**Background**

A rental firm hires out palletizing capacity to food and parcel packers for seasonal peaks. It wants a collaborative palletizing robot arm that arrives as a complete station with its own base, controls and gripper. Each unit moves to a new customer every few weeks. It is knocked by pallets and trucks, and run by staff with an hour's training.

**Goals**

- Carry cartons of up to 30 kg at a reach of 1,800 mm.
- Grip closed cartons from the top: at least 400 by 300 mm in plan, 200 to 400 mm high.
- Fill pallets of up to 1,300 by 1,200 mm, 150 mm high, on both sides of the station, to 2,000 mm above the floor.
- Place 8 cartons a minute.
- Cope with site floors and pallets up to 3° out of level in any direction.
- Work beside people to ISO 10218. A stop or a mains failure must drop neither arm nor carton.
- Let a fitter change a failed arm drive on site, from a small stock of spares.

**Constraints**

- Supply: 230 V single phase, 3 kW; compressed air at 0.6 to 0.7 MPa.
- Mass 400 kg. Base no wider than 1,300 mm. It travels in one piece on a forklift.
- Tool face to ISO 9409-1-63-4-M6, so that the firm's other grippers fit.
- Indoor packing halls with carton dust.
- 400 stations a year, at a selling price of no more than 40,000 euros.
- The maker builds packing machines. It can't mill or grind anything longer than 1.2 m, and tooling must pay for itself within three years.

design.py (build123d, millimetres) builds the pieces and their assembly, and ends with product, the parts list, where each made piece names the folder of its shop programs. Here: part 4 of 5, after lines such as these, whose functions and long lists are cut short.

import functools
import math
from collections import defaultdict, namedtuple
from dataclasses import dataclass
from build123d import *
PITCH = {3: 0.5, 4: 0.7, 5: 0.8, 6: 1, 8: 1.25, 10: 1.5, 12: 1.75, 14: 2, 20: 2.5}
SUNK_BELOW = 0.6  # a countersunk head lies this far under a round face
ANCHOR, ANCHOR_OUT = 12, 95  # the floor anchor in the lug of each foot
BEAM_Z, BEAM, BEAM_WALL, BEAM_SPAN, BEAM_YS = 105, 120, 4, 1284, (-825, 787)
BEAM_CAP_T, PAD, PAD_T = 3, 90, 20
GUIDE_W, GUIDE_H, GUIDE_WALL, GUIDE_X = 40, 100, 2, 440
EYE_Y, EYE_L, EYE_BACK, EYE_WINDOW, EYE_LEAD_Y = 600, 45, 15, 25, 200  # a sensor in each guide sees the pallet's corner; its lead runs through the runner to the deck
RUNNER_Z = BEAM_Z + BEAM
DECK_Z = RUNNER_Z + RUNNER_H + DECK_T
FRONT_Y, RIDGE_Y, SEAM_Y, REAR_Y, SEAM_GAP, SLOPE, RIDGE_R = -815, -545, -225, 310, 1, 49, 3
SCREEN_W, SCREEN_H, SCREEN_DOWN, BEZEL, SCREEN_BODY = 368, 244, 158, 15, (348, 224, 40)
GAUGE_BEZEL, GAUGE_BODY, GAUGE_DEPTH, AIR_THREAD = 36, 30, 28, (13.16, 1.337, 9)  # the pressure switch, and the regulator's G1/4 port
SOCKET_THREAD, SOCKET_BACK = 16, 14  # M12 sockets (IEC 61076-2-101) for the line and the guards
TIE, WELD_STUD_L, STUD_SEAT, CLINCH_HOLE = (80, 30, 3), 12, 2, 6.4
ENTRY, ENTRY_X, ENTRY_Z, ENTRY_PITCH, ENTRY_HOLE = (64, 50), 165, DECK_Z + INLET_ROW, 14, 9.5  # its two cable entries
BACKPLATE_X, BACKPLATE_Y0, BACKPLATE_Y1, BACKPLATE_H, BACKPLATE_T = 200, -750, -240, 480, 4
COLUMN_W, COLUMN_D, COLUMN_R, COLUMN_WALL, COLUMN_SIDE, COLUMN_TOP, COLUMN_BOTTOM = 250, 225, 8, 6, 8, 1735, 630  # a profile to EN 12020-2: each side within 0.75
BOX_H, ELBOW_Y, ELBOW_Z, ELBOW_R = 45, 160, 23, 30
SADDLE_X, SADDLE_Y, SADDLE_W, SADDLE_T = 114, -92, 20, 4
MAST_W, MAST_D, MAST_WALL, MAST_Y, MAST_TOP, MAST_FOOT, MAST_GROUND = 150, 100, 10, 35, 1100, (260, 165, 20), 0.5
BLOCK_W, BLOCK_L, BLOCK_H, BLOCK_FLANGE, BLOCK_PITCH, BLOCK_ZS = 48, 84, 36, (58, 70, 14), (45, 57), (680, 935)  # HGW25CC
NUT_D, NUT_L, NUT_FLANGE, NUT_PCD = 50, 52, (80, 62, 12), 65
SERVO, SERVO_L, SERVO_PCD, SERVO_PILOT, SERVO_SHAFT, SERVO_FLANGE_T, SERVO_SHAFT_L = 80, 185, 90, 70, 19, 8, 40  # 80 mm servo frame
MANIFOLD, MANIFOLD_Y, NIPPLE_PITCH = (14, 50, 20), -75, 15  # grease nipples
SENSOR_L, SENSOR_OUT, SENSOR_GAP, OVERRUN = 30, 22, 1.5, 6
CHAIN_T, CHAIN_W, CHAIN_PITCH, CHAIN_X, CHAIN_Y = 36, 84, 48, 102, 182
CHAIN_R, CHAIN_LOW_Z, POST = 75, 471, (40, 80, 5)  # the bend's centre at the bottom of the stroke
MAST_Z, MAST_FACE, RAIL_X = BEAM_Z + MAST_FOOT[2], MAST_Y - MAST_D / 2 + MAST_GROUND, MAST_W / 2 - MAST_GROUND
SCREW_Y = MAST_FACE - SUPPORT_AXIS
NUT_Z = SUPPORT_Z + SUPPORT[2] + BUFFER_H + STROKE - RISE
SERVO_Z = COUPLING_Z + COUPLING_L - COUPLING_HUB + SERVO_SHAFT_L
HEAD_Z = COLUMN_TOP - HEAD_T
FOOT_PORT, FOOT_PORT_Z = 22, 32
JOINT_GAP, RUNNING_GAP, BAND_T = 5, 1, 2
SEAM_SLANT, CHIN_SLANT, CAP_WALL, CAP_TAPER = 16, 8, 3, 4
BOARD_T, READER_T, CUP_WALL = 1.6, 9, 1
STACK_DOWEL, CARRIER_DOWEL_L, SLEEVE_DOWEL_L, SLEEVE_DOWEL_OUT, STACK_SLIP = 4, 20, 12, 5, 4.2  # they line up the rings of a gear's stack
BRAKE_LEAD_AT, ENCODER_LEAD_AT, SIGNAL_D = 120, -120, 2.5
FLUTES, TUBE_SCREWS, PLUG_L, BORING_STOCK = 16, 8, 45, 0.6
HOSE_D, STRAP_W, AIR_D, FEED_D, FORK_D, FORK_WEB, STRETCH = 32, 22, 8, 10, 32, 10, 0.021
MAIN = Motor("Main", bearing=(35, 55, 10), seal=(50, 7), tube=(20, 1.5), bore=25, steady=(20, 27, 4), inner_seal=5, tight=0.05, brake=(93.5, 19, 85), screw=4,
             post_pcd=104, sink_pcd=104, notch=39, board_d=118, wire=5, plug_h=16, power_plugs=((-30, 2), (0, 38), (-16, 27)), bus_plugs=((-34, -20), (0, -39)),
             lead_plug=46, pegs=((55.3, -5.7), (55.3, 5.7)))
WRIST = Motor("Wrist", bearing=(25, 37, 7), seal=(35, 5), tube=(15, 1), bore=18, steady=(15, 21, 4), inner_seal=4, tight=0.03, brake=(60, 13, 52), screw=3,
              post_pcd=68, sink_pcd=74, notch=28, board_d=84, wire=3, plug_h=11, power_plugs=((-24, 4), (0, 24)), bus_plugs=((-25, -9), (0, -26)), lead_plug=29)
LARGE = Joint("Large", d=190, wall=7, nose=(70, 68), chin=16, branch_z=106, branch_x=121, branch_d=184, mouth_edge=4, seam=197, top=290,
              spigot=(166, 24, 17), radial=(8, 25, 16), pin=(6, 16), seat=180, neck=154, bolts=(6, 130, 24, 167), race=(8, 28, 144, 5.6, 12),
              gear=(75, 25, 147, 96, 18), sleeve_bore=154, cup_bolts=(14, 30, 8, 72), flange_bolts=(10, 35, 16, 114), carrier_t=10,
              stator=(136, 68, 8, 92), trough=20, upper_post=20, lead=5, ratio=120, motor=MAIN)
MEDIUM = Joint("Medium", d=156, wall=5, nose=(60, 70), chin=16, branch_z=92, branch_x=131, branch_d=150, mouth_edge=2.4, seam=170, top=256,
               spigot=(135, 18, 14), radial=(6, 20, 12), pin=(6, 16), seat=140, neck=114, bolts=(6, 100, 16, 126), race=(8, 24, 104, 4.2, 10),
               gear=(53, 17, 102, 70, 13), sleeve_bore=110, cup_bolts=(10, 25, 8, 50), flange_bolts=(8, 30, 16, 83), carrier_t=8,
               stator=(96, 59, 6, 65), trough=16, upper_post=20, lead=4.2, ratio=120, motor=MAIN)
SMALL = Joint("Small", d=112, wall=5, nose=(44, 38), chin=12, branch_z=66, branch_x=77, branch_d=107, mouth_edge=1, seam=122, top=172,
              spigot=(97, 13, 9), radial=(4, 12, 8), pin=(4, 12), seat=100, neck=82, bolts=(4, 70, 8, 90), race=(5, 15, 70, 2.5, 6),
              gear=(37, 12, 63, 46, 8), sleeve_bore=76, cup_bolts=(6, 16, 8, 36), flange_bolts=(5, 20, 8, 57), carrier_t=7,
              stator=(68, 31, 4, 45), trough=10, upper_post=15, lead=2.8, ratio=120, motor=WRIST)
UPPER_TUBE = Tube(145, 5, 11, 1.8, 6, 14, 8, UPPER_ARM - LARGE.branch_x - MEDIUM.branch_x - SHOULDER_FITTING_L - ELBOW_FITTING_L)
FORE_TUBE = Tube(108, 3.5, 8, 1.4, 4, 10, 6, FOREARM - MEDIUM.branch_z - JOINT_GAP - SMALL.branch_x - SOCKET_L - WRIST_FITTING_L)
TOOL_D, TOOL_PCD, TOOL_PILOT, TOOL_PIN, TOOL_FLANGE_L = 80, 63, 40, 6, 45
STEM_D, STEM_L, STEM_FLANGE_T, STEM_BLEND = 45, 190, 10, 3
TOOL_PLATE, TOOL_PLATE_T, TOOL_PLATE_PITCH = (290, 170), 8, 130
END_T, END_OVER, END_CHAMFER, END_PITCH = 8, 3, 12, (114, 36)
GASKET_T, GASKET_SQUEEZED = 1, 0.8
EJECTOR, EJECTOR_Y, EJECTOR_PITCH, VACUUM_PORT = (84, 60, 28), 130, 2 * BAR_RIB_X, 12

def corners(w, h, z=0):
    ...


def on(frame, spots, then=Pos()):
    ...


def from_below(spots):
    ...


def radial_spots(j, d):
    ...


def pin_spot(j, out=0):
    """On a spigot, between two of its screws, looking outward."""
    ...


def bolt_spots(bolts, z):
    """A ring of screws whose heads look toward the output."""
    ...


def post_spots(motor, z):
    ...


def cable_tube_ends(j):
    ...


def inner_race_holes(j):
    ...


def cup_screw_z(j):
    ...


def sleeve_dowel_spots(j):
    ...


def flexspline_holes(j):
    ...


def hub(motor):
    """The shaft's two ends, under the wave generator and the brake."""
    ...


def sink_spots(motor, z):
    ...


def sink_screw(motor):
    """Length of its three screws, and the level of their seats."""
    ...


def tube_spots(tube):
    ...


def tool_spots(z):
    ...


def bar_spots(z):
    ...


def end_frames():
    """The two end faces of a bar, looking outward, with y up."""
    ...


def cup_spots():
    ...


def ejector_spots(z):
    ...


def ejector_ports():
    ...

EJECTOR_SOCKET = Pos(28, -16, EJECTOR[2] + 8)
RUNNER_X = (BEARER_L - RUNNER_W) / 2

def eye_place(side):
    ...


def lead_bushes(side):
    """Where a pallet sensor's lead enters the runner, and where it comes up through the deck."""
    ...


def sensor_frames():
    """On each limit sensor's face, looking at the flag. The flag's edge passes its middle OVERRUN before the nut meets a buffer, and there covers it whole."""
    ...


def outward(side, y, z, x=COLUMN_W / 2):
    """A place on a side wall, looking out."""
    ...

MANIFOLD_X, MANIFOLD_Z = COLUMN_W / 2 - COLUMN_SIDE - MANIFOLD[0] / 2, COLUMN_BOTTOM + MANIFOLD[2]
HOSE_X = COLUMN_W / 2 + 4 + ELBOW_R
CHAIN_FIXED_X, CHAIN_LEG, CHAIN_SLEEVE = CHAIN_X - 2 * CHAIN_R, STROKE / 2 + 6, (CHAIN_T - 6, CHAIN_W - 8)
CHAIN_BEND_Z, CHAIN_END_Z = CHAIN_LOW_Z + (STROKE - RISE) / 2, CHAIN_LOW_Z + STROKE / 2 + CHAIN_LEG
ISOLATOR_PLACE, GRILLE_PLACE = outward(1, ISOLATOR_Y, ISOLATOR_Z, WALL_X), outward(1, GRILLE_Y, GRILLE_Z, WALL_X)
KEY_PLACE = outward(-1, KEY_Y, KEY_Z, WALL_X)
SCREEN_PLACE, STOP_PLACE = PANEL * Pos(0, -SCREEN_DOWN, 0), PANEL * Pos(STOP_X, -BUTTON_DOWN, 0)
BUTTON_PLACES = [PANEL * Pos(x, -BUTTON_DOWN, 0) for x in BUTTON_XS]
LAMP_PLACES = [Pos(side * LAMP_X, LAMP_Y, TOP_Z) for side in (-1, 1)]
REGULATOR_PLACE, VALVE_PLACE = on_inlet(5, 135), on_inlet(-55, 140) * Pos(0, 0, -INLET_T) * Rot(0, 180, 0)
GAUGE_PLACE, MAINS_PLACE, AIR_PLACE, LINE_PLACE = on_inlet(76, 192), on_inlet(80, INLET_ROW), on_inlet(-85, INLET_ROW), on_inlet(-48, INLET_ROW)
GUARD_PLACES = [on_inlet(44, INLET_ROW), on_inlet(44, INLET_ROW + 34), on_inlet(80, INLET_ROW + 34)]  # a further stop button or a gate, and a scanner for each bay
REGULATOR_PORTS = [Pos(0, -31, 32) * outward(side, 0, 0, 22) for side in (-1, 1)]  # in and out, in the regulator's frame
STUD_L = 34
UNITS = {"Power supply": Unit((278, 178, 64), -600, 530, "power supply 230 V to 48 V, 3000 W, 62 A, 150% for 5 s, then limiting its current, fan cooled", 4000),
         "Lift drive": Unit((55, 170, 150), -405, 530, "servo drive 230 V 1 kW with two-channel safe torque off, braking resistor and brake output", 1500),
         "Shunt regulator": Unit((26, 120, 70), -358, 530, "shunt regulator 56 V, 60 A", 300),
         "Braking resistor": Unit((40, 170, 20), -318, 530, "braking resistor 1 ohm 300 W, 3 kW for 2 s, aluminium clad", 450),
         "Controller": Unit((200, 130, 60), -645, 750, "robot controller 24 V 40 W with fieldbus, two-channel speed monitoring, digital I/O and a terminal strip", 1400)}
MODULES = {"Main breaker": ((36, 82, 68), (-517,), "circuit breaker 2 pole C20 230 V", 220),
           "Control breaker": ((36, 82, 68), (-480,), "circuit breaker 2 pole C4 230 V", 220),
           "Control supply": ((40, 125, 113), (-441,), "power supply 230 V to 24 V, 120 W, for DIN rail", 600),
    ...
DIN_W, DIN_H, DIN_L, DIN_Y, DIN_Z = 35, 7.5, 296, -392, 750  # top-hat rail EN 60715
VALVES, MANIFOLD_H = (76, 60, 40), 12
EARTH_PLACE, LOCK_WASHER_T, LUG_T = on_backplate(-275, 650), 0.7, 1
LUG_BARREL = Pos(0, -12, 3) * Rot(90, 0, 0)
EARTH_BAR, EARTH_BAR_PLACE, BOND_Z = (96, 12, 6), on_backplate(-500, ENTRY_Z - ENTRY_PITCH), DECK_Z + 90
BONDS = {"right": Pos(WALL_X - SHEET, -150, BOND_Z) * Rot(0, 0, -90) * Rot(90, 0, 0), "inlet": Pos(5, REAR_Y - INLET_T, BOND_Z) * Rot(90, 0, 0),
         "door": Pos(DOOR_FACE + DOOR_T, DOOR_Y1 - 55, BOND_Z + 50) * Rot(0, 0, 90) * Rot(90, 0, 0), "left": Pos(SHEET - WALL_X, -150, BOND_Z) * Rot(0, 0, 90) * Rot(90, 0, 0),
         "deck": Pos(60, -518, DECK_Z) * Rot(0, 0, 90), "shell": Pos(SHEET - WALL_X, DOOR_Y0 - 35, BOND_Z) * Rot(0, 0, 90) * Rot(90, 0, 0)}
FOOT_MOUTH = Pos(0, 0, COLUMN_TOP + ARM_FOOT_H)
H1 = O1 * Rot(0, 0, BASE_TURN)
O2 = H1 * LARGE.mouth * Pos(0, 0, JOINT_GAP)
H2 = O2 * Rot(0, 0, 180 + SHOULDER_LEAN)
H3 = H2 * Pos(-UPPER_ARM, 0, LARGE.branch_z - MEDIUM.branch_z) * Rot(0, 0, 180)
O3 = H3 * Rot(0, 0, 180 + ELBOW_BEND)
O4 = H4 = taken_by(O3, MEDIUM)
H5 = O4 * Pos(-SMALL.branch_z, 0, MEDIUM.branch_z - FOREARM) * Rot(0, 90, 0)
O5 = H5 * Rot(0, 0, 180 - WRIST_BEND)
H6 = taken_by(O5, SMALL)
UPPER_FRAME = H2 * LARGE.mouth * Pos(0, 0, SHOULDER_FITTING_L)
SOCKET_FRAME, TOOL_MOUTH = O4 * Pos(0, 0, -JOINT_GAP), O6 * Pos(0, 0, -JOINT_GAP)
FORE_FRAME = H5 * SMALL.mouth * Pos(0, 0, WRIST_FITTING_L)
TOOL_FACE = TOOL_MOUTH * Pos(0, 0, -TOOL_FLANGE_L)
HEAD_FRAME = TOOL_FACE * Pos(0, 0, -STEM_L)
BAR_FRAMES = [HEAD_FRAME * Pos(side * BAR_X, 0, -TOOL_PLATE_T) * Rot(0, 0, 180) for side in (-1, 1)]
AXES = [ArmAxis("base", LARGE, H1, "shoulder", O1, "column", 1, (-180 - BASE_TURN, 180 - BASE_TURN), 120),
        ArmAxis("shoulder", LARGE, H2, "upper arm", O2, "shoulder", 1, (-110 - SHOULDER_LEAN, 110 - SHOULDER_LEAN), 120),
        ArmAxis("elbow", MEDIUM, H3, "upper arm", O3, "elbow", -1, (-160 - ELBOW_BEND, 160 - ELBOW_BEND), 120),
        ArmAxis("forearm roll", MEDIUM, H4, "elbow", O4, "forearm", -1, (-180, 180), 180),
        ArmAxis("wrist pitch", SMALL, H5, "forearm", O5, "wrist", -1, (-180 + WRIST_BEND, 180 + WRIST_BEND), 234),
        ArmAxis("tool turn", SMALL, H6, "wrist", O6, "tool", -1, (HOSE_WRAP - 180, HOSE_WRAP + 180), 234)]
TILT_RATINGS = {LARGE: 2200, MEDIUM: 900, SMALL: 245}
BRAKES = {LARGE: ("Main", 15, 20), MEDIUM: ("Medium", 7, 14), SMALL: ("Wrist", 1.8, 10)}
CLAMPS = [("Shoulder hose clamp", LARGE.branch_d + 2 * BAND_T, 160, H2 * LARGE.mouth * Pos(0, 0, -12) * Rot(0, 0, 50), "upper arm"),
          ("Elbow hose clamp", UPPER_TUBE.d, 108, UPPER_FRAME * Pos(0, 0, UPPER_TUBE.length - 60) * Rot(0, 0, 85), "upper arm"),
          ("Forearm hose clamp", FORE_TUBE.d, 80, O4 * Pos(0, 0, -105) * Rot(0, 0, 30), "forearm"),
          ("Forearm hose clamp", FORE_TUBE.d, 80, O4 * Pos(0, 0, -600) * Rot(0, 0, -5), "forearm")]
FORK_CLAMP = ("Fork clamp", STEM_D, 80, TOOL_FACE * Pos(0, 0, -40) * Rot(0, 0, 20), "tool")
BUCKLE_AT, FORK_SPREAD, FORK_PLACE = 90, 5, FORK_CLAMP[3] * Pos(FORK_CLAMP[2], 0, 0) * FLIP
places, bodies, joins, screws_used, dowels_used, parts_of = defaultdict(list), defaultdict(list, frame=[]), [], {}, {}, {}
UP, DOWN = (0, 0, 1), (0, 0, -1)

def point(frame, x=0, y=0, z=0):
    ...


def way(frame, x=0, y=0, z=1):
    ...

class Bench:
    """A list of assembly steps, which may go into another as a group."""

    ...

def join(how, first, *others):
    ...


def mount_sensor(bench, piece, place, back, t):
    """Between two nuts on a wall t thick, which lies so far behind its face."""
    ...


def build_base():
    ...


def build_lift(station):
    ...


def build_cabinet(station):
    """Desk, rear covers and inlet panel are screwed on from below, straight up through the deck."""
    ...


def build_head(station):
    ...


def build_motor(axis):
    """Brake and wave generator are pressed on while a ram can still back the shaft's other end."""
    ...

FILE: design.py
def build_joint(axis):
    """One joint, tested on the bench: housing, motor, gear, output bearing, heat sink and board."""
    j, motor, housing, output = axis.j, axis.j.motor, axis.housing, axis.output
    size, set_, m = j.name, motor.name, motor.screw
    rear, front = way(housing), way(housing, z=-1)
    at = lambda z: housing * Pos(0, 0, z)
    bench = Bench(axis.name + " joint", axis.body)
    join("glue", bench.put(f"{size} housing", housing), bench.put(f"{size} cap gasket", housing * j.seam_plane.location, rear, 20))
    bench.fit(build_motor(axis), front, j.reader_z + READER_T + 5)
    gear = bench.lay(f"{size} circular spline", housing) + bench.lay(f"{size} flexspline", output, axis.driven)
    bench.step(gear, front, j.shoulder)
    sleeve = Bench(axis.name + " sleeve", axis.body)
    sleeve.dowel(sleeve.put(f"{size} gear sleeve", housing), (STACK_DOWEL, SLEEVE_DOWEL_L), on(housing, sleeve_dowel_spots(j)), SLEEVE_DOWEL_OUT)
    bench.fit(sleeve, front, j.shoulder)
    bench.step(bench.lay(f"{size} outer race", housing) + bench.lay(f"{size} inner race", output, axis.driven), front, j.race_top + 10)
    bench.screw("Cap", *j.bolts[:2], on(housing, bolt_spots(j.bolts, j.race[0])))
    bench.screw("Cap", *j.cup_bolts[:2], on(output, bolt_spots(j.cup_bolts, cup_screw_z(j))), axis.driven)
    driven = Bench(axis.name + " output", axis.driven)
    flange = driven.put(f"{size} output flange", output)
    driven.dowel(flange, j.pin, [output * Pos(0, 0, -JOINT_GAP) * pin_spot(j)], j.pin[0])
    join("glue", flange, tube := driven.put(f"{size} cable tube", output, rear, 30))
    bench.fit(driven, front, j.board_z + 5)
    bench.screw("Cap", *j.flange_bolts[:2], on(output, bolt_spots(j.flange_bolts, j.web_z)), axis.driven)
    scale = bench.put(f"{set_} output encoder ring", output * Pos(0, 0, j.reader_z), rear, 20, axis.driven)
    end = at(cable_tube_ends(j)[1] - motor.steady[2])
    rings = bench.lay(f"{set_} tube bearing outer ring", end) + bench.lay(f"{set_} tube bearing inner ring", end, axis.driven)
    bench.step(rings, rear, 20)
    join("glue", tube, scale)
    join("press", tube, rings[1])
    sink = bench.put(f"{set_} heat sink", at(j.brake_z), rear, motor.sink_top + 10)
    length, seat = sink_screw(motor)
    bench.screw("Cap", m, length, on(housing, sink_spots(motor, j.brake_z + seat)), travel=length + motor.sink_top)
    join("glue", sink, rings[0], bench.put(f"{set_} thermal pad", at(j.brake_z + motor.sink_top), rear, 20))
    bench.put(f"{set_} drive board", at(j.board_z), rear, 20)
    bench.put(f"Standoff M{m}x{j.upper_post}", on(housing, post_spots(motor, j.board_z + BOARD_T)), rear, 12)
    parts_of[axis.name]["flexspline"] = gear[1]
    return bench


def close_mouth(station, j, mouth, body, host):
    station.screw("Countersunk", *j.radial[:2], on(mouth, radial_spots(j, j.branch_d - 2 * SUNK_BELOW)), body)
    join("press", host, station.put(f"{j.name} band", mouth, body=body, in_place="opened"))  # a closed ring that waits on the link and is rolled over


def build_link(name, body, piece, tube, frame, ends):
    """A tube, bonded and screwed to its two end fittings; those with a spigot name their joint."""
    bench = Bench(name, body)
    pipe = bench.put(piece, frame)
    for (fitting, place, j), side in zip(ends, (-1, 1)):
        join("glue", pipe, end := bench.put(fitting, place, way(frame, z=side), PLUG_L + 5))
        if j:
            bench.dowel(end, j.pin, [place * pin_spot(j)], j.pin[0])
    bench.screw("Countersunk", tube.screw, tube.screw_l, on(frame, tube_spots(tube), Pos(0, 0, -SUNK_BELOW)))
    return bench


def stem_screws(bench, length, spots):
    """They come in from the side, between the stem's two flanges."""
    for spot in spots:
        bench.screw("Cap", 6, length, [spot], "tool", path=[[80 * v for v in way(spot)], [350 * v for v in way(spot, 1, 0, 0)]])


def build_suction_head():
    head = Bench("suction head", "tool")
    head.put("Tool plate", HEAD_FRAME)
    join("press", head.put("Stem", HEAD_FRAME, UP, 10), head.put("Tool dowel", TOOL_FACE * Pos(TOOL_PCD / 2, 0, -TOOL_PIN), UP, 10))
    stem_screws(head, 18, on(HEAD_FRAME, tool_spots(STEM_FLANGE_T)))
    for frame in BAR_FRAMES:
        head.put("Suction bar", frame, DOWN, 10)
        head.screw("Cap", 6, 16, on(frame, bar_spots(TOOL_PLATE_T)))
        for end in end_frames():
            face = frame * end * Pos(0, 0, GASKET_SQUEEZED)
            head.put("End gasket", frame * end, way(face), 10)
            head.put("End block", face, way(face), 10)
            head.screw("Countersunk", 5, 16, on(face, corners(*END_PITCH, END_T - 0.2)))
        head.put("Ejector seal", frame * Pos(0, EJECTOR_Y, 0.8), UP, 10)
        head.put("Ejector", frame * Pos(0, EJECTOR_Y, 0), UP, 10)
        head.screw("Cap", 4, 35, on(frame * Pos(0, EJECTOR_Y, 0), ejector_spots(EJECTOR[2])))
        head.put("Suction cup", on(frame, cup_spots()), DOWN, 10)
    return head

def build_arm(station):
    base, shoulder, elbow, roll, pitch, turn = AXES
    station.fit(build_joint(base), UP, 40)
    close_mouth(station, LARGE, FOOT_MOUTH, "column", "Arm foot-1")
    station.fit(build_joint(shoulder), way(O2), 40)
    close_mouth(station, LARGE, H1 * LARGE.mouth, "shoulder", "Large housing-1")
    ends = [("Shoulder fitting", H2 * LARGE.mouth, LARGE), ("Elbow fitting", H3 * MEDIUM.mouth, MEDIUM)]
    station.fit(build_link("upper arm", "upper arm", "Upper arm tube", UPPER_TUBE, UPPER_FRAME, ends), way(UPPER_FRAME), 40)
    close_mouth(station, LARGE, H2 * LARGE.mouth, "upper arm", "Large housing-2")
    station.fit(build_joint(elbow), way(UPPER_FRAME), 40)
    close_mouth(station, MEDIUM, H3 * MEDIUM.mouth, "upper arm", "Medium housing-1")
    station.fit(build_joint(roll), way(O3, z=-1), 40)
    close_mouth(station, MEDIUM, H4 * MEDIUM.mouth, "elbow", "Medium housing-2")
    ends = [("Wrist fitting", H5 * SMALL.mouth, SMALL), ("Forearm socket", SOCKET_FRAME, None)]
    station.fit(build_link("forearm", "forearm", "Forearm tube", FORE_TUBE, FORE_FRAME, ends), way(O4, z=-1), 40)
    close_mouth(station, MEDIUM, SOCKET_FRAME, "forearm", "Forearm socket-1")
    station.fit(build_joint(pitch), way(O4, z=-1), 40)
    close_mouth(station, SMALL, H5 * SMALL.mouth, "forearm", "Small housing-1")
    station.fit(build_joint(turn), way(O5, z=-1), 40)
    close_mouth(station, SMALL, H6 * SMALL.mouth, "wrist", "Small housing-2")
    flange = station.put("Tool flange", TOOL_MOUTH, DOWN, 20, "tool")
    close_mouth(station, SMALL, TOOL_MOUTH, "tool", flange)
    for axis in AXES:  # the caps go on once the wires are tied
        j = axis.j
        station.put(f"{j.name} cap", axis.housing, way(axis.housing), j.top - j.seam, axis.body)
        station.screw("Button", j.motor.screw, 8, on(axis.housing, post_spots(j.motor, j.well_z + CAP_WALL - 0.5)), axis.body)
    join("press", flange, station.put("Flange plug", TOOL_FACE * Pos(0, 0, 8), DOWN, 25, "tool"))
    station.fit(build_suction_head(), DOWN, 15)
    stem_screws(station, 20, on(TOOL_FACE, from_below(tool_spots(-STEM_FLANGE_T))))
    for (piece, d, _, place, body), limb in zip([*CLAMPS, FORK_CLAMP], ("Large band-3", "Upper arm tube-1", "Forearm tube-1", "Forearm tube-1", "Stem-1")):
        buckle = place * Rot(0, 0, BUCKLE_AT) * outward(1, 0, 0, d / 2 + 2.5)
        join("press", limb, station.put(piece, place, body=body, in_place="opened"))  # drawn tight through its buckle
        station.put("Strap buckle", buckle, way(buckle), 10, body)
    join("press", "Fork clamp-1", station.put("Air fork", FORK_PLACE, DOWN, 40, "tool"))


def build_station():
    """Screws of the lift and the arm are of class 12.9 and set with threadlocker; the faces of each gear's stack get flange sealant."""
    station, (frame, feet) = Bench("station", "frame"), build_base()
    base = Bench("base", "frame")
    base.fit(frame)
    base.put("Foot locknut", on(Pos(0, 0, BEAM_Z - PAD_T - 18), feet), DOWN, 20)
    base.put("Levelling foot", feet, DOWN, 90)
    for side, runner in ((-1, "Runner-1"), (1, "Runner-2")):
        mount_sensor(base, "Pallet sensor", eye_place(side), GUIDE_W - EYE_BACK - GUIDE_WALL, GUIDE_WALL)
        for host, place in zip((runner, "Deck-1"), lead_bushes(side)):
            join("press", host, base.put("Lead bush", place, way(place), 15))
    station.fit(base)
    build_lift(station)
    build_head(station)
    build_arm(station)
    build_cabinet(station)
    station.put("Floor anchor", on(Pos(), feet, Pos(0, ANCHOR_OUT)), UP, 30)
    return station.steps


# ---- cables
RED, BLUE, ORANGE, VIOLET, EARTH, SHEATH, RUBBER = "#c8281e plastic", "#2a3fd0 plastic", "#e2571e plastic", "#7a3c9c plastic", "#b4c81e plastic", "grey plastic", "black rubber"


def bent(d, finish, *corners):
    """A cable along (body, point) corners, each rounded to a little over three diameters."""
    points, through = [Vector(p) for _, p in corners], []
    ways = [(b - a).normalized() for a, b in zip(points, points[1:])]
    mark = lambda body, p, u: through.append([body, [round(v, 2) for v in p], [round(v, 4) for v in u]])
    mark(corners[0][0], points[0], ways[0])
    for (body, _), p, u, v in zip(corners[1:], points[1:], ways, ways[1:]):
        turn, r = math.radians(u.get_angle(v)), 3.2 * d
        if turn < 0.01:
            mark(body, p, u)
            continue
        start, inward, parts = p - u * r * math.tan(turn / 2), (v - u * u.dot(v)).normalized(), math.ceil(turn / 0.55)
        for a in (turn * k / parts for k in range(parts + 1)):
            mark(body, start + u * r * math.sin(a) + inward * r * (1 - math.cos(a)), u * math.cos(a) + inward * math.sin(a))
    mark(corners[-1][0], points[-1], ways[-1])
    return {"d": d, "finish": finish, "through": through}


def hanging(*points):
    """Points of a hose that hangs in free curves, from (body, point) or (body, point, direction)."""
    at = [Vector(p[1]) for p in points]
    ways = [Vector(p[2]) if len(p) > 2 else (at[k + 1] - at[k]).normalized() + (at[k] - at[k - 1]).normalized() for k, p in enumerate(points)]
    return [[p[0], list(p[1]), [round(v, 4) for v in u.normalized()]] for p, u in zip(points, ways)]


def route(start, *moves, body="frame"):
    """Corners from a start; each move gives the coordinates that change."""
    corners = [dict(zip("xyz", start))]
    for move in moves:
        corners.append({**corners[-1], **(move if isinstance(move, dict) else dict(zip("xyz", move)))})
    return [(body, tuple(corner.values())) for corner in corners]


def to(**coordinates):
    return coordinates


# ---- the arm's cables. Plus, minus and the control cable are lanes 1, 0 and -1, side by side
def in_housing(axis, *points):
    return [(axis.body, point(axis.housing, *p)) for p in points]


def plug_spot(motor, lane, plug):
    """Plug 0 takes the wires that run beside the motor, 1 those from the cable tube, and 2 is the wrist's outlet."""
    x, y = motor.power_plugs[plug] if lane >= 0 else motor.bus_plugs[plug > 0]
    pin = (lane - 0.5) * ((WRIST if plug == 2 else motor).wire + 2) * (lane >= 0)
    return (x + pin, y) if plug else (x, y + pin)


def plug_levels(j):
    """Where a wire ends in its plug, and where it runs across above the board."""
    end = j.board_z + BOARD_T + j.motor.plug_h / 2
    return end, end + 3.3 * j.motor.wire


def beside_motor(axis, lane, d):
    """From a board's plug down between the motor and the wall, to the axis of the branch."""
    j, y = axis.j, lane * d
    plug, (end, top), step_z = plug_spot(j.motor, lane, 0), plug_levels(j), j.shoulder_top + 2 * j.motor.wire
    outer, inner = j.wall - j.r - j.motor.wire - 3.5, (j.wall - j.r - j.barrel / 2) / 2
    return in_housing(axis, (*plug, end), (*plug, top), (inner, y, top), (inner, y, step_z + 1.5 * (inner - outer)), (outer, y, step_z), (outer, y, j.branch_z))


def through_tube(axis, lane, corner, plug=1):
    """From a corner on a joint's axis up its cable tube, and over to the board's plug."""
    x, y, _ = (axis.housing.inverse() * Pos(*corner[1])).position
    spot, (end, top) = plug_spot(axis.j.motor, lane, plug), plug_levels(axis.j)
    return in_housing(axis, (x, y, top), (*spot, top), (*spot, end))


def joint_leads(axis):
    """Motor, brake and encoder, each to its plug on the board."""
    j, motor = axis.j, axis.j.motor
    face, head = j.board_z + BOARD_T, j.core_top + j.stator[2]
    for y in (-j.lead, 0, j.lead):  # out of the winding's head, through the notches of motor plate and heat sink
        level = face + j.lead
        yield bent(j.lead, ORANGE, *in_housing(axis, (j.lead_r, y, head), (j.lead_r + level - head, y, level), (motor.board_d / 2 - 6, y, level)))
    rim, top = motor.board_d / 2 + 3.5, face + 8 + 3.2 * SIGNAL_D
    for angle, z in ((BRAKE_LEAD_AT, j.reader_z - 4), (ENCODER_LEAD_AT, j.reader_z + READER_T / 2)):
        corners = (motor.brake[0] / 2, z), (rim, z), (rim, top), (motor.lead_plug - 0.5, top), (motor.lead_plug - 0.5, face + 3)
        yield bent(SIGNAL_D, SHEATH, *[(axis.body, point(axis.housing * Rot(0, 0, angle), r, 0, z)) for r, z in corners])


def arm_cables():
    base, shoulder, elbow, roll, pitch, turn = AXES
    for lane, finish in ((1, RED), (0, RUBBER), (-1, VIOLET)):
        for housed, tubed, plug in ((base, shoulder, 1), (roll, elbow, 1), (pitch, roll, 2), (turn, pitch, 1)):
            down = beside_motor(housed, lane, housed.j.motor.wire)
            yield bent(housed.j.motor.wire, finish, *down, *through_tube(tubed, lane, down[-1], plug))
        yield bent(MAIN.wire, finish, *beside_motor(shoulder, lane, MAIN.wire), *beside_motor(elbow, lane, MAIN.wire)[::-1])
    for axis in AXES:
        yield from joint_leads(axis)


# ---- from the cabinet through the chain
def entry(side, lane, row):
    """x and z of a membrane in the partition; lanes count from the column outward, and rows from the deck."""
    return side * (ENTRY_X + (lane - 1.5) * ENTRY_PITCH), ENTRY_Z + (row - 1) * ENTRY_PITCH


def through_chain(corners, y, d, shift=0):
    """From the last of the corners up and over into the chain's fixed end, round its bend, and to the column's head."""
    r, centre, over = (CHAIN_R + shift) / math.cos(math.radians(15)), Pos(CHAIN_X - CHAIN_R, y, CHAIN_BEND_Z), CHAIN_END_Z + 3.3 * d
    bend = [("chain bend", point(centre * Rot(0, turn, 0), r)) for turn in range(165, 0, -30)]
    return [*corners[:-1], *route(corners[-1][1], to(z=over), to(x=CHAIN_FIXED_X - shift, y=y)), *bend, ("column", (CHAIN_X + shift, y, HEAD_Z - 40))]


def to_well(corners, lane, y):
    """From a device's corners through the upper row of the left cable entry, and along the deck."""
    x, z = entry(-1, lane, 2)
    return corners[:-1] + route(corners[-1][1], to(x=x), to(y=GATHER_Y), to(z=z), to(y=y))


def arm_feed():
    """Plus from the second contactor, minus from the 48 V supply, and the control cable from the controller's terminal strip, up the chain and through the foot to the first board."""
    starts = {1: route(terminal("Contactor", 1, 30, 56), to(z=UPPER_DUCT_Z), to(y=GATHER_Y - 50)), 0: route(terminal("Power supply", 1, 55, 70), to(z=DUCT_Z + 12)), -1: route(socket(0))}
    for lane, start in starts.items():
        y, x, z = CHAIN_Y + 6 - 8 * lane, lane * MAIN.wire, COLUMN_TOP + FOOT_PORT_Z
        head = route((CHAIN_X, y, z), to(x=-x), to(y=0), body="column")
        yield bent(MAIN.wire, ORANGE, *through_chain(to_well(start, 2 - lane, y), y, MAIN.wire), *head, *through_tube(AXES[0], lane, head[-1]))


HOSE_START = (HOSE_X, ELBOW_Y - ELBOW_R - 2, COLUMN_TOP + ELBOW_Z)
# the hose's loops round the shoulder, over the elbow and beside the wrist hang free; each point goes with the nearest link
SHOULDER_LOOP = [(152, -160, 1769), (136, -230, 1802), (120, -300, 1856), (113, -352, 1926), (106, -386, 2012), (74, -400, 2119),
                 (10, -390, 2212), (-82, -347, 2281), (-182, -287, 2295), (-251, -226, 2242), (-293, -161, 2161), (-331, -52, 2109)]
ELBOW_LOOP = [(-151, 536, 2615), (-117, 541, 2718), (-62, 562, 2800), (22, 655, 2863), (68, 745, 2869), (104, 830, 2805), (130, 844, 2682), (171, 787, 2523)]
WRIST_LOOP = [(217, 1063, 1899), (172, 1046, 1823), (52, 988, 1759), (-57, 980, 1681), (-220, 1025, 1620), (-360, 1095, 1668), (-395, 1180, 1765), (-330, 1262, 1824)]
HOSE_END, HOSE_END_WAY = (-225, 1310, 1828), (0.95, 0.15, -0.25)


def hose_points():
    """The loop beside the wrist is the slack for half a turn of the head each way."""
    eyes = [(body, point(place, eye), way(place, z=1 if body == "upper arm" else -1)) for _, _, eye, place, body in CLAMPS]
    saddle = [("column", (HOSE_X, SADDLE_Y + side * SADDLE_W / 2, HOSE_START[2]), (0, -1, 0)) for side in (1, -1)]
    of = lambda body, points: [(body, p) for p in points]
    return hanging(("column", HOSE_START, (0, -1, 0)), *saddle, *of("column", SHOULDER_LOOP[:1]), *of("shoulder", SHOULDER_LOOP[1:-2]), *of("upper arm", SHOULDER_LOOP[-2:]), *eyes[:2],
                   *of("upper arm", ELBOW_LOOP[:2]), *of("elbow", ELBOW_LOOP[2:-1]), *of("forearm", ELBOW_LOOP[-1:]), *eyes[2:],
                   *of("forearm", WRIST_LOOP[:2]), *of("wrist", WRIST_LOOP[2:4]), *of("tool", WRIST_LOOP[4:]), ("tool", HOSE_END, HOSE_END_WAY))


def air_lines():
    """Suction and blow-off: from the valves through chain and hose to a fork, and on to both ejectors. The vacuum switches' cable goes with them."""
    hose, fork = hose_points(), lambda x, y, z: ("tool", point(FORK_PLACE, x, y, z), way(FORK_PLACE))
    ejectors = [frame * Pos(0, EJECTOR_Y, 0) for frame in BAR_FRAMES]
    yield {"d": HOSE_D, "finish": RUBBER, "through": hose}
    valve = lambda x: point(VALVE_PLACE, x, 0, VALVES[2])
    outlet, gland, gauge = point(REGULATOR_PLACE * REGULATOR_PORTS[1], z=12), point(AIR_PLACE), point(GAUGE_PLACE, 6, 0, -GAUGE_DEPTH)
    yield bent(FEED_D, BLUE, *route(outlet, to(x=gland[0]), to(y=REAR_Y + 115, z=outlet[2] + 14), to(z=gland[2]), to(y=REAR_Y - 38),
                                    point(VALVE_PLACE, -12, -VALVES[1] / 2, 34)))
    yield bent(4, BLUE, *route(point(VALVE_PLACE, VALVES[0] / 2, 20, MANIFOLD_H / 2), to(x=10), to(y=gauge[1] - 25, z=gauge[2]), to(x=gauge[0]), gauge))
    for d, finish, port, shift, rise in ((FEED_D, RED, 0, -7.5, 4.5), (AIR_D, BLUE, 1, 2, -4.7)):  # its place in the chain, and in the hose
        cabinet = route(valve(12 - 24 * port), to(y=REAR_Y - 78))
        head = route((CHAIN_X + shift, ELBOW_Y, HOSE_START[2] + rise), to(x=HOSE_X), to(y=HOSE_START[1] - 10), body="column")
        inside = [[body, [x, y, z + rise], u] for body, (x, y, z), u in hose[1:]]
        tube = bent(d, finish, *through_chain(cabinet, ELBOW_Y, d, shift), *head)
        yield {**tube, "through": tube["through"] + inside + hanging(fork(0, -rise, -15))}
        for x, ejector in zip((1, -1), ejectors):
            inlet = ejector * ejector_ports()[port]
            yield {**tube, "d": AIR_D, "through": hanging(fork(x * FORK_SPREAD, -rise, 15), ("tool", point(inlet, z=8), DOWN), ("tool", point(inlet, z=-10), DOWN))}
    y = ELBOW_Y - 8
    head = route((CHAIN_X, y, HOSE_START[2]), to(x=HOSE_X - 8), to(y=HOSE_START[1] - 10), body="column")
    cable = bent(4, SHEATH, *through_chain(to_well(route(socket(7)), 0, y), y, 4), *head)
    inside = [[body, [round(v, 2) for v in Vector(p) + Vector(u).cross(Vector(UP)).normalized() * 8], u] for body, p, u in hose[1:]]
    yield {**cable, "through": cable["through"] + inside + hanging(fork(8, 0, -15))}
    for x, ejector in zip((1, -1), ejectors):
        plug = ejector * EJECTOR_SOCKET
        yield {**cable, "through": hanging(fork(x * FORK_SPREAD, 11, 15), ("tool", point(plug, z=15), DOWN), ("tool", point(plug), DOWN))}


# ---- wiring of the cabinet
DEVICES = {**{name: unit[:3] for name, unit in UNITS.items()}, **{name: (size, ys[0], DIN_Z) for name, (size, ys, *_) in MODULES.items()}}
DUCT_Z, UPPER_DUCT_Z, GATHER_X, GATHER_Y, WELL_Y, UNDER_COLUMN = 660, 842, 20, -268, -145, MAST_Z + 12


def terminal(device, side, out, along=0):
    """On a device's top (side 1) or bottom, so far out from the backplate."""
    size, y, z = DEVICES[device]
    return BACKPLATE_X - BACKPLATE_T - out, y + along, z + side * size[1] / 2


def socket(k, device="Controller", rows=16):
    """On a device's front."""
    (w, h, depth), y, z = DEVICES[device]
    return BACKPLATE_X - BACKPLATE_T - depth, y + w * ((k + 0.5) / rows - 0.5) * 0.9, z + h * ((k + 0.5) / rows - 0.5) * (0.9 if device == "Controller" else 0.42)


def safety_input(k):
    return socket(k, "Safety relay", 7)


def jumper(d, finish, a, b, z):
    return bent(d, finish, *route(a, to(z=z), (*b[:2], z), b))


def signal(corners, end, d=5):
    """A control cable of two cores or more, from its device's corners, at the level of its socket, to the front of a unit on the backplate."""
    return bent(d, SHEATH, *corners, *route(corners[-1][1], to(z=end[2]), to(y=end[1]), end)[1:])


def bonding():
    """From the earth bar to each stud. The door's wire hangs loose, so that it can swing."""
    turns = {"right": entry(1, 2, 0)[0], "inlet": entry(1, 1, 0)[0], "door": -120, "left": entry(-1, 3, 0)[0], "deck": 120, "shell": -150}
    for k, (name, place) in enumerate(BONDS.items()):
        start, (x, y, z) = point(EARTH_BAR_PLACE, 12 * k - 30, 0, EARTH_BAR[2]), point(place * Pos(0, 0, STUD_SEAT + LOCK_WASHER_T) * LUG_BARREL, z=8)
        moves = {"inlet": [to(y=REAR_Y - 70), to(x=x), to(y=y)], "door": [to(y=y), to(z=z - 30), to(x=x)], "deck": [to(z=z)]}.get(name, [to(y=y), to(x=x)])
        corners = route(start, to(x=turns[name]), *moves, (x, y, z))
        yield bent(4, EARTH, *corners[:-2], *[("door" if name == "door" else "frame", p) for _, p in corners[-2:]])


def power_wiring():
    """Mains and 24 V cables hold all their cores in one sheath."""
    inlet, isolator, earth = point(MAINS_PLACE, z=-14), point(ISOLATOR_PLACE, 35, 0, -22), point(EARTH_PLACE * Pos(0, 0, LOCK_WASHER_T) * LUG_BARREL, z=8)
    yield bent(9, RUBBER, *route(inlet, to(y=REAR_Y - 50), dict(zip("xz", entry(1, 1, 2))), to(y=GATHER_Y - 12), to(z=DECK_Z + 130), to(x=50), to(z=isolator[2] - 69), to(x=isolator[0], y=isolator[1]), isolator))
    yield bent(4, EARTH, *route((inlet[0] + 7, *inlet[1:]), to(y=REAR_Y - 34), dict(zip("xz", entry(1, 2, 2))), to(y=earth[1]), to(z=earth[2] - 70), to(x=earth[0], z=earth[2] - 30), earth))
    for breaker, y in (("Main breaker", isolator[1] - 16), ("Control breaker", isolator[1] + 12)):
        yield bent(7, RUBBER, *route(terminal(breaker, 1, 18), to(z=UPPER_DUCT_Z + 30), to(y=y, z=isolator[2] - 40), to(z=isolator[2])))
    yield jumper(7, RUBBER, terminal("Main breaker", -1, 32, -8), terminal("Power supply", 1, 32, 30), DUCT_Z)
    yield jumper(7, RUBBER, terminal("Main breaker", -1, 32, 8), terminal("Lift drive", 1, 32), DUCT_Z)
    yield jumper(6, RUBBER, terminal("Control breaker", -1, 18), terminal("Control supply", -1, 18), DUCT_Z)
    # 48 V: the motors' rail runs through one pole of both contactors, the release line through the other
    second = MODULES["Contactor"][1][1] - MODULES["Contactor"][1][0]
    for d, finish, breaker, feed, out, pole in ((MAIN.wire, ORANGE, "Arm breaker", 44, 30, 10), (3, VIOLET, "Brake breaker", 10, 18, -10)):
        yield jumper(d, finish, terminal("Power supply", 1, feed, 120), terminal(breaker, -1, feed), DUCT_Z - 15)
        yield jumper(d, finish, terminal(breaker, 1, out), terminal("Contactor", 1, out, pole), UPPER_DUCT_Z - 25)
        yield jumper(d, finish, terminal("Contactor", -1, out, pole), terminal("Contactor", -1, out, second + pole), DUCT_Z + 25)
    yield jumper(3, VIOLET, terminal("Brake breaker", 1, 38), terminal("Controller", 1, 38, 60), UPPER_DUCT_Z)
    yield jumper(3, VIOLET, terminal("Contactor", 1, 44, second - 10), terminal("Controller", 1, 44, 60), UPPER_DUCT_Z)
    shunt = terminal("Shunt regulator", 1, 66)
    yield bent(MAIN.wire, ORANGE, *route(terminal("Contactor", 1, 50, second + 16), to(z=UPPER_DUCT_Z - 25), to(x=70), to(z=DUCT_Z - 15), to(x=shunt[0], y=shunt[1]), shunt))
    yield jumper(MAIN.wire, RUBBER, terminal("Power supply", 1, 56, 120), terminal("Shunt regulator", 1, 56), DUCT_Z - 15)
    yield jumper(6, RED, terminal("Shunt regulator", 1, 14), terminal("Braking resistor", 1, 14), DUCT_Z - 15)
    # 24 V
    yield jumper(4, BLUE, terminal("Control supply", 1, 75, -8), terminal("Safety relay", 1, 75, -12), UPPER_DUCT_Z - 10)
    yield jumper(4, BLUE, terminal("Control supply", 1, 56), terminal("Controller", 1, 56, 80), UPPER_DUCT_Z)
    yield jumper(3, BLUE, point(GRILLE_PLACE, 60, 0, -40), terminal("Control supply", 1, 28, 8), UPPER_DUCT_Z + 50)
    supply = terminal("Control supply", 1, 66, 8)
    yield bent(4, BLUE, *behind_screen(60), *route(behind_screen(60)[-1][1], to(z=UPPER_DUCT_Z + 20), (*supply[:2], UPPER_DUCT_Z + 20), supply)[1:])
    # the lift motor's two cables run down the mast, under the column's lowest place and up through the deck
    for d, finish, row in ((8, ORANGE, 0), (6, SHEATH, 1)):
        (x, z), top, drive = entry(1, 0, 2 * row), SERVO_Z + SERVO_L - 60, terminal("Lift drive", -1, BACKPLATE_X - BACKPLATE_T - entry(1, 0, row)[0], 25 * row - 10)
        yield bent(d, finish, *route((SERVO / 2 + 8, SCREW_Y + 6 - 12 * row, top), to(z=top - 30), (66 + 10 * row, MAST_FACE - 2, SERVO_Z + 20), to(z=UNDER_COLUMN),
                                     to(y=WELL_Y + 10 * row), to(z=z), to(x=x), to(y=GATHER_Y - 40), to(y=GATHER_Y - 80, z=z - row * ENTRY_PITCH), to(y=drive[1]), drive))
    # stop circuit: stop button, key switch and the three guard sockets; both contactors' coils and mirror contacts, and the lift drive's torque-off inputs
    yield signal(behind(STOP_PLACE), safety_input(6))
    yield signal(route(point(KEY_PLACE, z=-STUD_L), to(x=-150)), safety_input(5))
    for lane, (place, turn) in enumerate(zip(GUARD_PLACES, (79, 64, 42))):
        (x, z), start = entry(1, lane, 1), point(place, z=-SOCKET_BACK)
        down = [to(y=REAR_Y - turn), to(x=x)] + [to(y=REAR_Y - 100), to(y=REAR_Y - 150, z=z)] * (start[2] != z)
        yield signal(route(start, *down, to(y=GATHER_Y - 30 - 8 * lane), to(x=GATHER_X + 8 * lane)), safety_input(3 - lane))
    for k in (0, 1):
        yield jumper(4, RED, terminal("Safety relay", 1, 58 + 8 * k), terminal("Contactor", 1, 58 + 8 * k, k * second), UPPER_DUCT_Z - 22)
    yield jumper(3, RED, terminal("Safety relay", -1, 70), terminal("Lift drive", 1, 70, -15), DUCT_Z)


def behind(place, stub=20):
    return route(point(place, z=-STUD_L), point(place, z=-STUD_L - stub))


def behind_screen(x):
    return route(point(SCREEN_PLACE, x, 40, -SCREEN_BODY[2]), point(SCREEN_PLACE, x, 40, -SCREEN_BODY[2] - 30))


def signal_wiring():
    """The controller's inputs and outputs; the third button goes to the safety relay instead."""
    across = lambda start, k: bent(3, SHEATH, *route(start, to(x=GATHER_X - 5 * k), (GATHER_X - 5 * k, *socket(k)[1:]), socket(k)))
    yield across(safety_input(0), 1)
    yield across(socket(2, "Lift drive", 3), 2)
    yield signal(behind_screen(20), socket(9))
    for k, place in enumerate(LAMP_PLACES):
        yield signal(route(point(place, z=-STUD_L)), socket(13 + k))
    for k, (place, end) in enumerate(zip(BUTTON_PLACES, (socket(10), socket(11), safety_input(4)))):
        stub = behind(place, 17)
        yield signal(stub + route(stub[-1][1], to(x=GATHER_X + 9 * (k - 1)))[1:], end)
    x, z = entry(1, 3, 2)
    yield signal(route(point(GAUGE_PLACE, -6, 0, -GAUGE_DEPTH), to(y=REAR_Y - 56), to(x=x), to(z=z), to(y=GATHER_Y + 8), to(z=DUCT_Z - 40), to(x=GATHER_X)), socket(3))
    x, z = entry(-1, 2, 0)
    yield signal(route(point(VALVE_PLACE, -VALVES[0] / 2, 20, MANIFOLD_H / 2), to(x=x), to(z=z), to(y=GATHER_Y - 16), to(x=-GATHER_X)), socket(4))
    x, _ = entry(-1, 0, 1)
    yield signal(route(point(LINE_PLACE, z=-SOCKET_BACK), to(y=REAR_Y - 60), to(x=x), to(y=GATHER_Y - 24), to(x=-GATHER_X - 24)), socket(8), 6)
    for k, frame in enumerate(sensor_frames()):
        (x, z), tail = entry(-1, k, 0), point(frame, z=-SENSOR_L)
        well = route(tail, to(x=tail[0] - 13 - 5 * k), to(z=UNDER_COLUMN), to(y=WELL_Y + 10 * k), to(z=z), to(x=x), to(y=GATHER_Y - 8 * k), to(x=-GATHER_X - 16 + 8 * k))
        yield signal(well, socket(5 + k), 4)
    for side, k in ((-1, 12), (1, 15)):
        x, z = entry(side, 3, 1)
        runner = route(point(eye_place(side), z=-EYE_L), to(x=side * (GUIDE_X - 50)), to(x=side * RUNNER_X, z=RUNNER_Z - 20), to(z=RUNNER_Z + 30), to(y=EYE_LEAD_Y), to(z=z), to(y=EYE_LEAD_Y - 40), to(x=x, y=EYE_LEAD_Y - 90),
                       to(y=GATHER_Y - 54), to(x=side * (GATHER_X + 32)))
        yield signal(runner, socket(k), 4)


def grease_lines():
    """From the two manifolds to the four carriages and the ball nut."""
    line = lambda side, nipple, *moves: bent(4, "white plastic", *route((side * MANIFOLD_X, MANIFOLD_Y + nipple * NIPPLE_PITCH, MANIFOLD_Z + MANIFOLD[2] / 2), *moves, body="column"))
    x, lower, upper, port = RAIL_X + 28, BLOCK_ZS[0] + 35, BLOCK_ZS[1] - 35, to(y=MAST_Y - BLOCK_W / 2 + 1)
    for nipple, z in ((0, lower), (-1, upper)):
        yield line(-1, nipple, to(z=z), to(y=MAST_Y - 55), to(x=-x, y=MAST_Y - 35), port)
    yield line(1, 1, to(z=NUT_Z - 7), to(x=x, y=MAST_FACE), to(z=lower), port)
    yield line(1, -1, to(z=NUT_Z - 17), to(x=x - 12, y=MANIFOLD_Y), to(y=MAST_FACE), to(z=upper), to(x=x, y=MAST_Y - 35), port)
    yield line(1, 0, to(z=NUT_Z + NUT_FLANGE[2] / 2), to(x=NUT_FLANGE[0] / 2, y=SCREW_Y))


def all_cables():
    return [*power_wiring(), *signal_wiring(), *bonding(), *arm_feed(), *arm_cables(), *air_lines(), *grease_lines()]


def copies(name, piece):
    return [place * piece for place in places[name]]


def threads(holes):
    return [{"male": False, "d": h.tap, "pitch": PITCH[h.tap], "from": point(h.at), "to": point(h.at, z=-h.thread)} for h in holes if h.tap]

def thread(male, d, pitch, z0, z1):
    return {"male": male, "d": d, "pitch": pitch, "from": [0, 0, z0], "to": [0, 0, z1]}


def made(name, material, finish, **more):
    return {name: {"folder": name.lower().replace(" ", "_"), "material": material, "finish": finish, **more}}


def bought(name, what, finish, grams, material="steel", **more):
    return {name: {"bought": what, "finish": finish, "material": material, "grams": grams, **more}}


SILVER, GREY, DARK, BLACK, ANODISED, ALUMINIUM = "#bfc1c3 paint", "#aeb0b2 paint", "#3b4046 paint", "#1b1c1e paint", "#1f2229 anodised aluminium", "aluminium"
STEEL, SHEET_STEEL, ALLOY, EXTRUDED, CASTING = "mild steel S235", "steel DC01", "aluminium 6061-T6", "aluminium 6063-T6", "aluminium A356"
STRAP = f"rubber strap {STRAP_W} mm with hose eye and buckle, cut to length"
# gear size, motor watts and N m, then grams of outer race, inner race, circular spline, flexspline, wave generator, stator and rotor
CATALOGUE = {LARGE: (58, 1800, 14, 1650, 2850, 1430, 1150, 1900, 4030, 2330), MEDIUM: (40, 900, 6.3, 1210, 1170, 880, 430, 600, 1760, 870), SMALL: (25, 400, 1.6, 450, 360, 440, 140, 170, 445, 200)}


def joint_pieces(j):
    n, (size, watts, torque, *grams) = j.name, CATALOGUE[j]
    race, gear = f"two-row angular contact roller output bearing, sealed, {j.seat} x {j.race[1]}, {TILT_RATINGS[j]} N m", f"strain wave reducer set size {size}, {j.ratio}:1, hollow, its ring made to order"
    motor = f"frameless servo motor {j.stator[0]} x {j.stator[1]}, 48 V {watts} W, {torque} N m"
    (name, holds, coil), d = BRAKES[j], j.motor.brake[0]
    brake = f"spring-applied disc brake {d}, 48 V {coil} W, {holds} N m"
    return {**made(f"{n} housing", CASTING, SILVER), **made(f"{n} cap", "ABS", "#1d2026 plastic"), **made(f"{n} cap gasket", "foam", "black rubber"),
            **made(f"{n} output flange", ALLOY, ALUMINIUM),
            **bought(f"{name} brake", brake, "blackened steel", 610 if j.motor is MAIN else 170), **bought(f"{name} brake disc", brake, "steel", 125 if j.motor is MAIN else 35),
            **made(f"{n} cable tube", "stainless steel 304", "stainless steel"), **made(f"{n} gear sleeve", ALLOY, ALUMINIUM), **made(f"{n} motor carrier", ALLOY, ALUMINIUM),
            **made(f"{n} motor plate", ALLOY, ALUMINIUM), **made(f"{n} rotor shaft", "steel C45", "steel"),
            **bought(f"{n} band", f"rubber cover band {j.branch_d} x {j.spigot[1] + JOINT_GAP - RUNNING_GAP}", "#b4b6b8 plastic", round(j.branch_d * j.spigot[1] / 120), "rubber EPDM"),
            **bought(f"{n} outer race", race, "steel", grams[0]), **bought(f"{n} inner race", race, "steel", grams[1], threads=threads(inner_race_holes(j))),
            **bought(f"{n} circular spline", gear, "steel", grams[2]), **bought(f"{n} flexspline", gear, "steel", grams[3], threads=threads(flexspline_holes(j))),
            **bought(f"{n} wave generator", gear, "steel", grams[4]), **bought(f"{n} stator", motor, "copper", grams[5]), **bought(f"{n} rotor", motor, "blackened steel", grams[6])}


def motor_pieces(motor, number, steady_number, scale):
    n, (bore, d, width) = motor.name, motor.bearing
    bearing, steady = f"ball bearing {number}-2RS {bore} x {d} x {width}", "ball bearing {}-2RS {} x {} x {}".format(steady_number, *motor.steady)
    return {**bought(f"{n} bearing outer ring", bearing, "steel", round(10 * scale)), **bought(f"{n} bearing inner ring", bearing, "steel", round(11 * scale)),
            **bought(f"{n} tube bearing outer ring", steady, "steel", round(motor.steady[1] ** 2 / 320, 1)), **bought(f"{n} tube bearing inner ring", steady, "steel", round(motor.steady[0] / 6, 1)),
            **bought(f"{n} lip seal", f"shaft seal {bore} x {motor.seal[0]} x {motor.seal[1]}", "black rubber", round(4 * scale), "rubber NBR"),
            **bought(f"{n} inner seal", f"shaft seal {motor.tube[0]} x {hub(motor)} x {motor.inner_seal}", "black rubber", round(1.5 * scale), "rubber NBR"),
            **bought(f"{n} motor encoder ring", f"magnetic encoder ring {hub(motor)} bore, 17 bit", "blackened steel", round(6 * scale)),
            **bought(f"{n} output encoder ring", f"absolute magnetic encoder ring {motor.tube[0]} bore, 20 bit", "blackened steel", round(9 * scale)),
            **bought(f"{n} encoder reader", f"two-track encoder read head {motor.brake[0]}, 3.3 V, SSI", "black plastic", round(22 * scale), "PBT-GF30"),
            **made(f"{n} heat sink", ALLOY, ALUMINIUM), **made(f"{n} thermal pad", "silicone", "grey plastic"), **made(f"{n} drive board", "FR4", "green")}
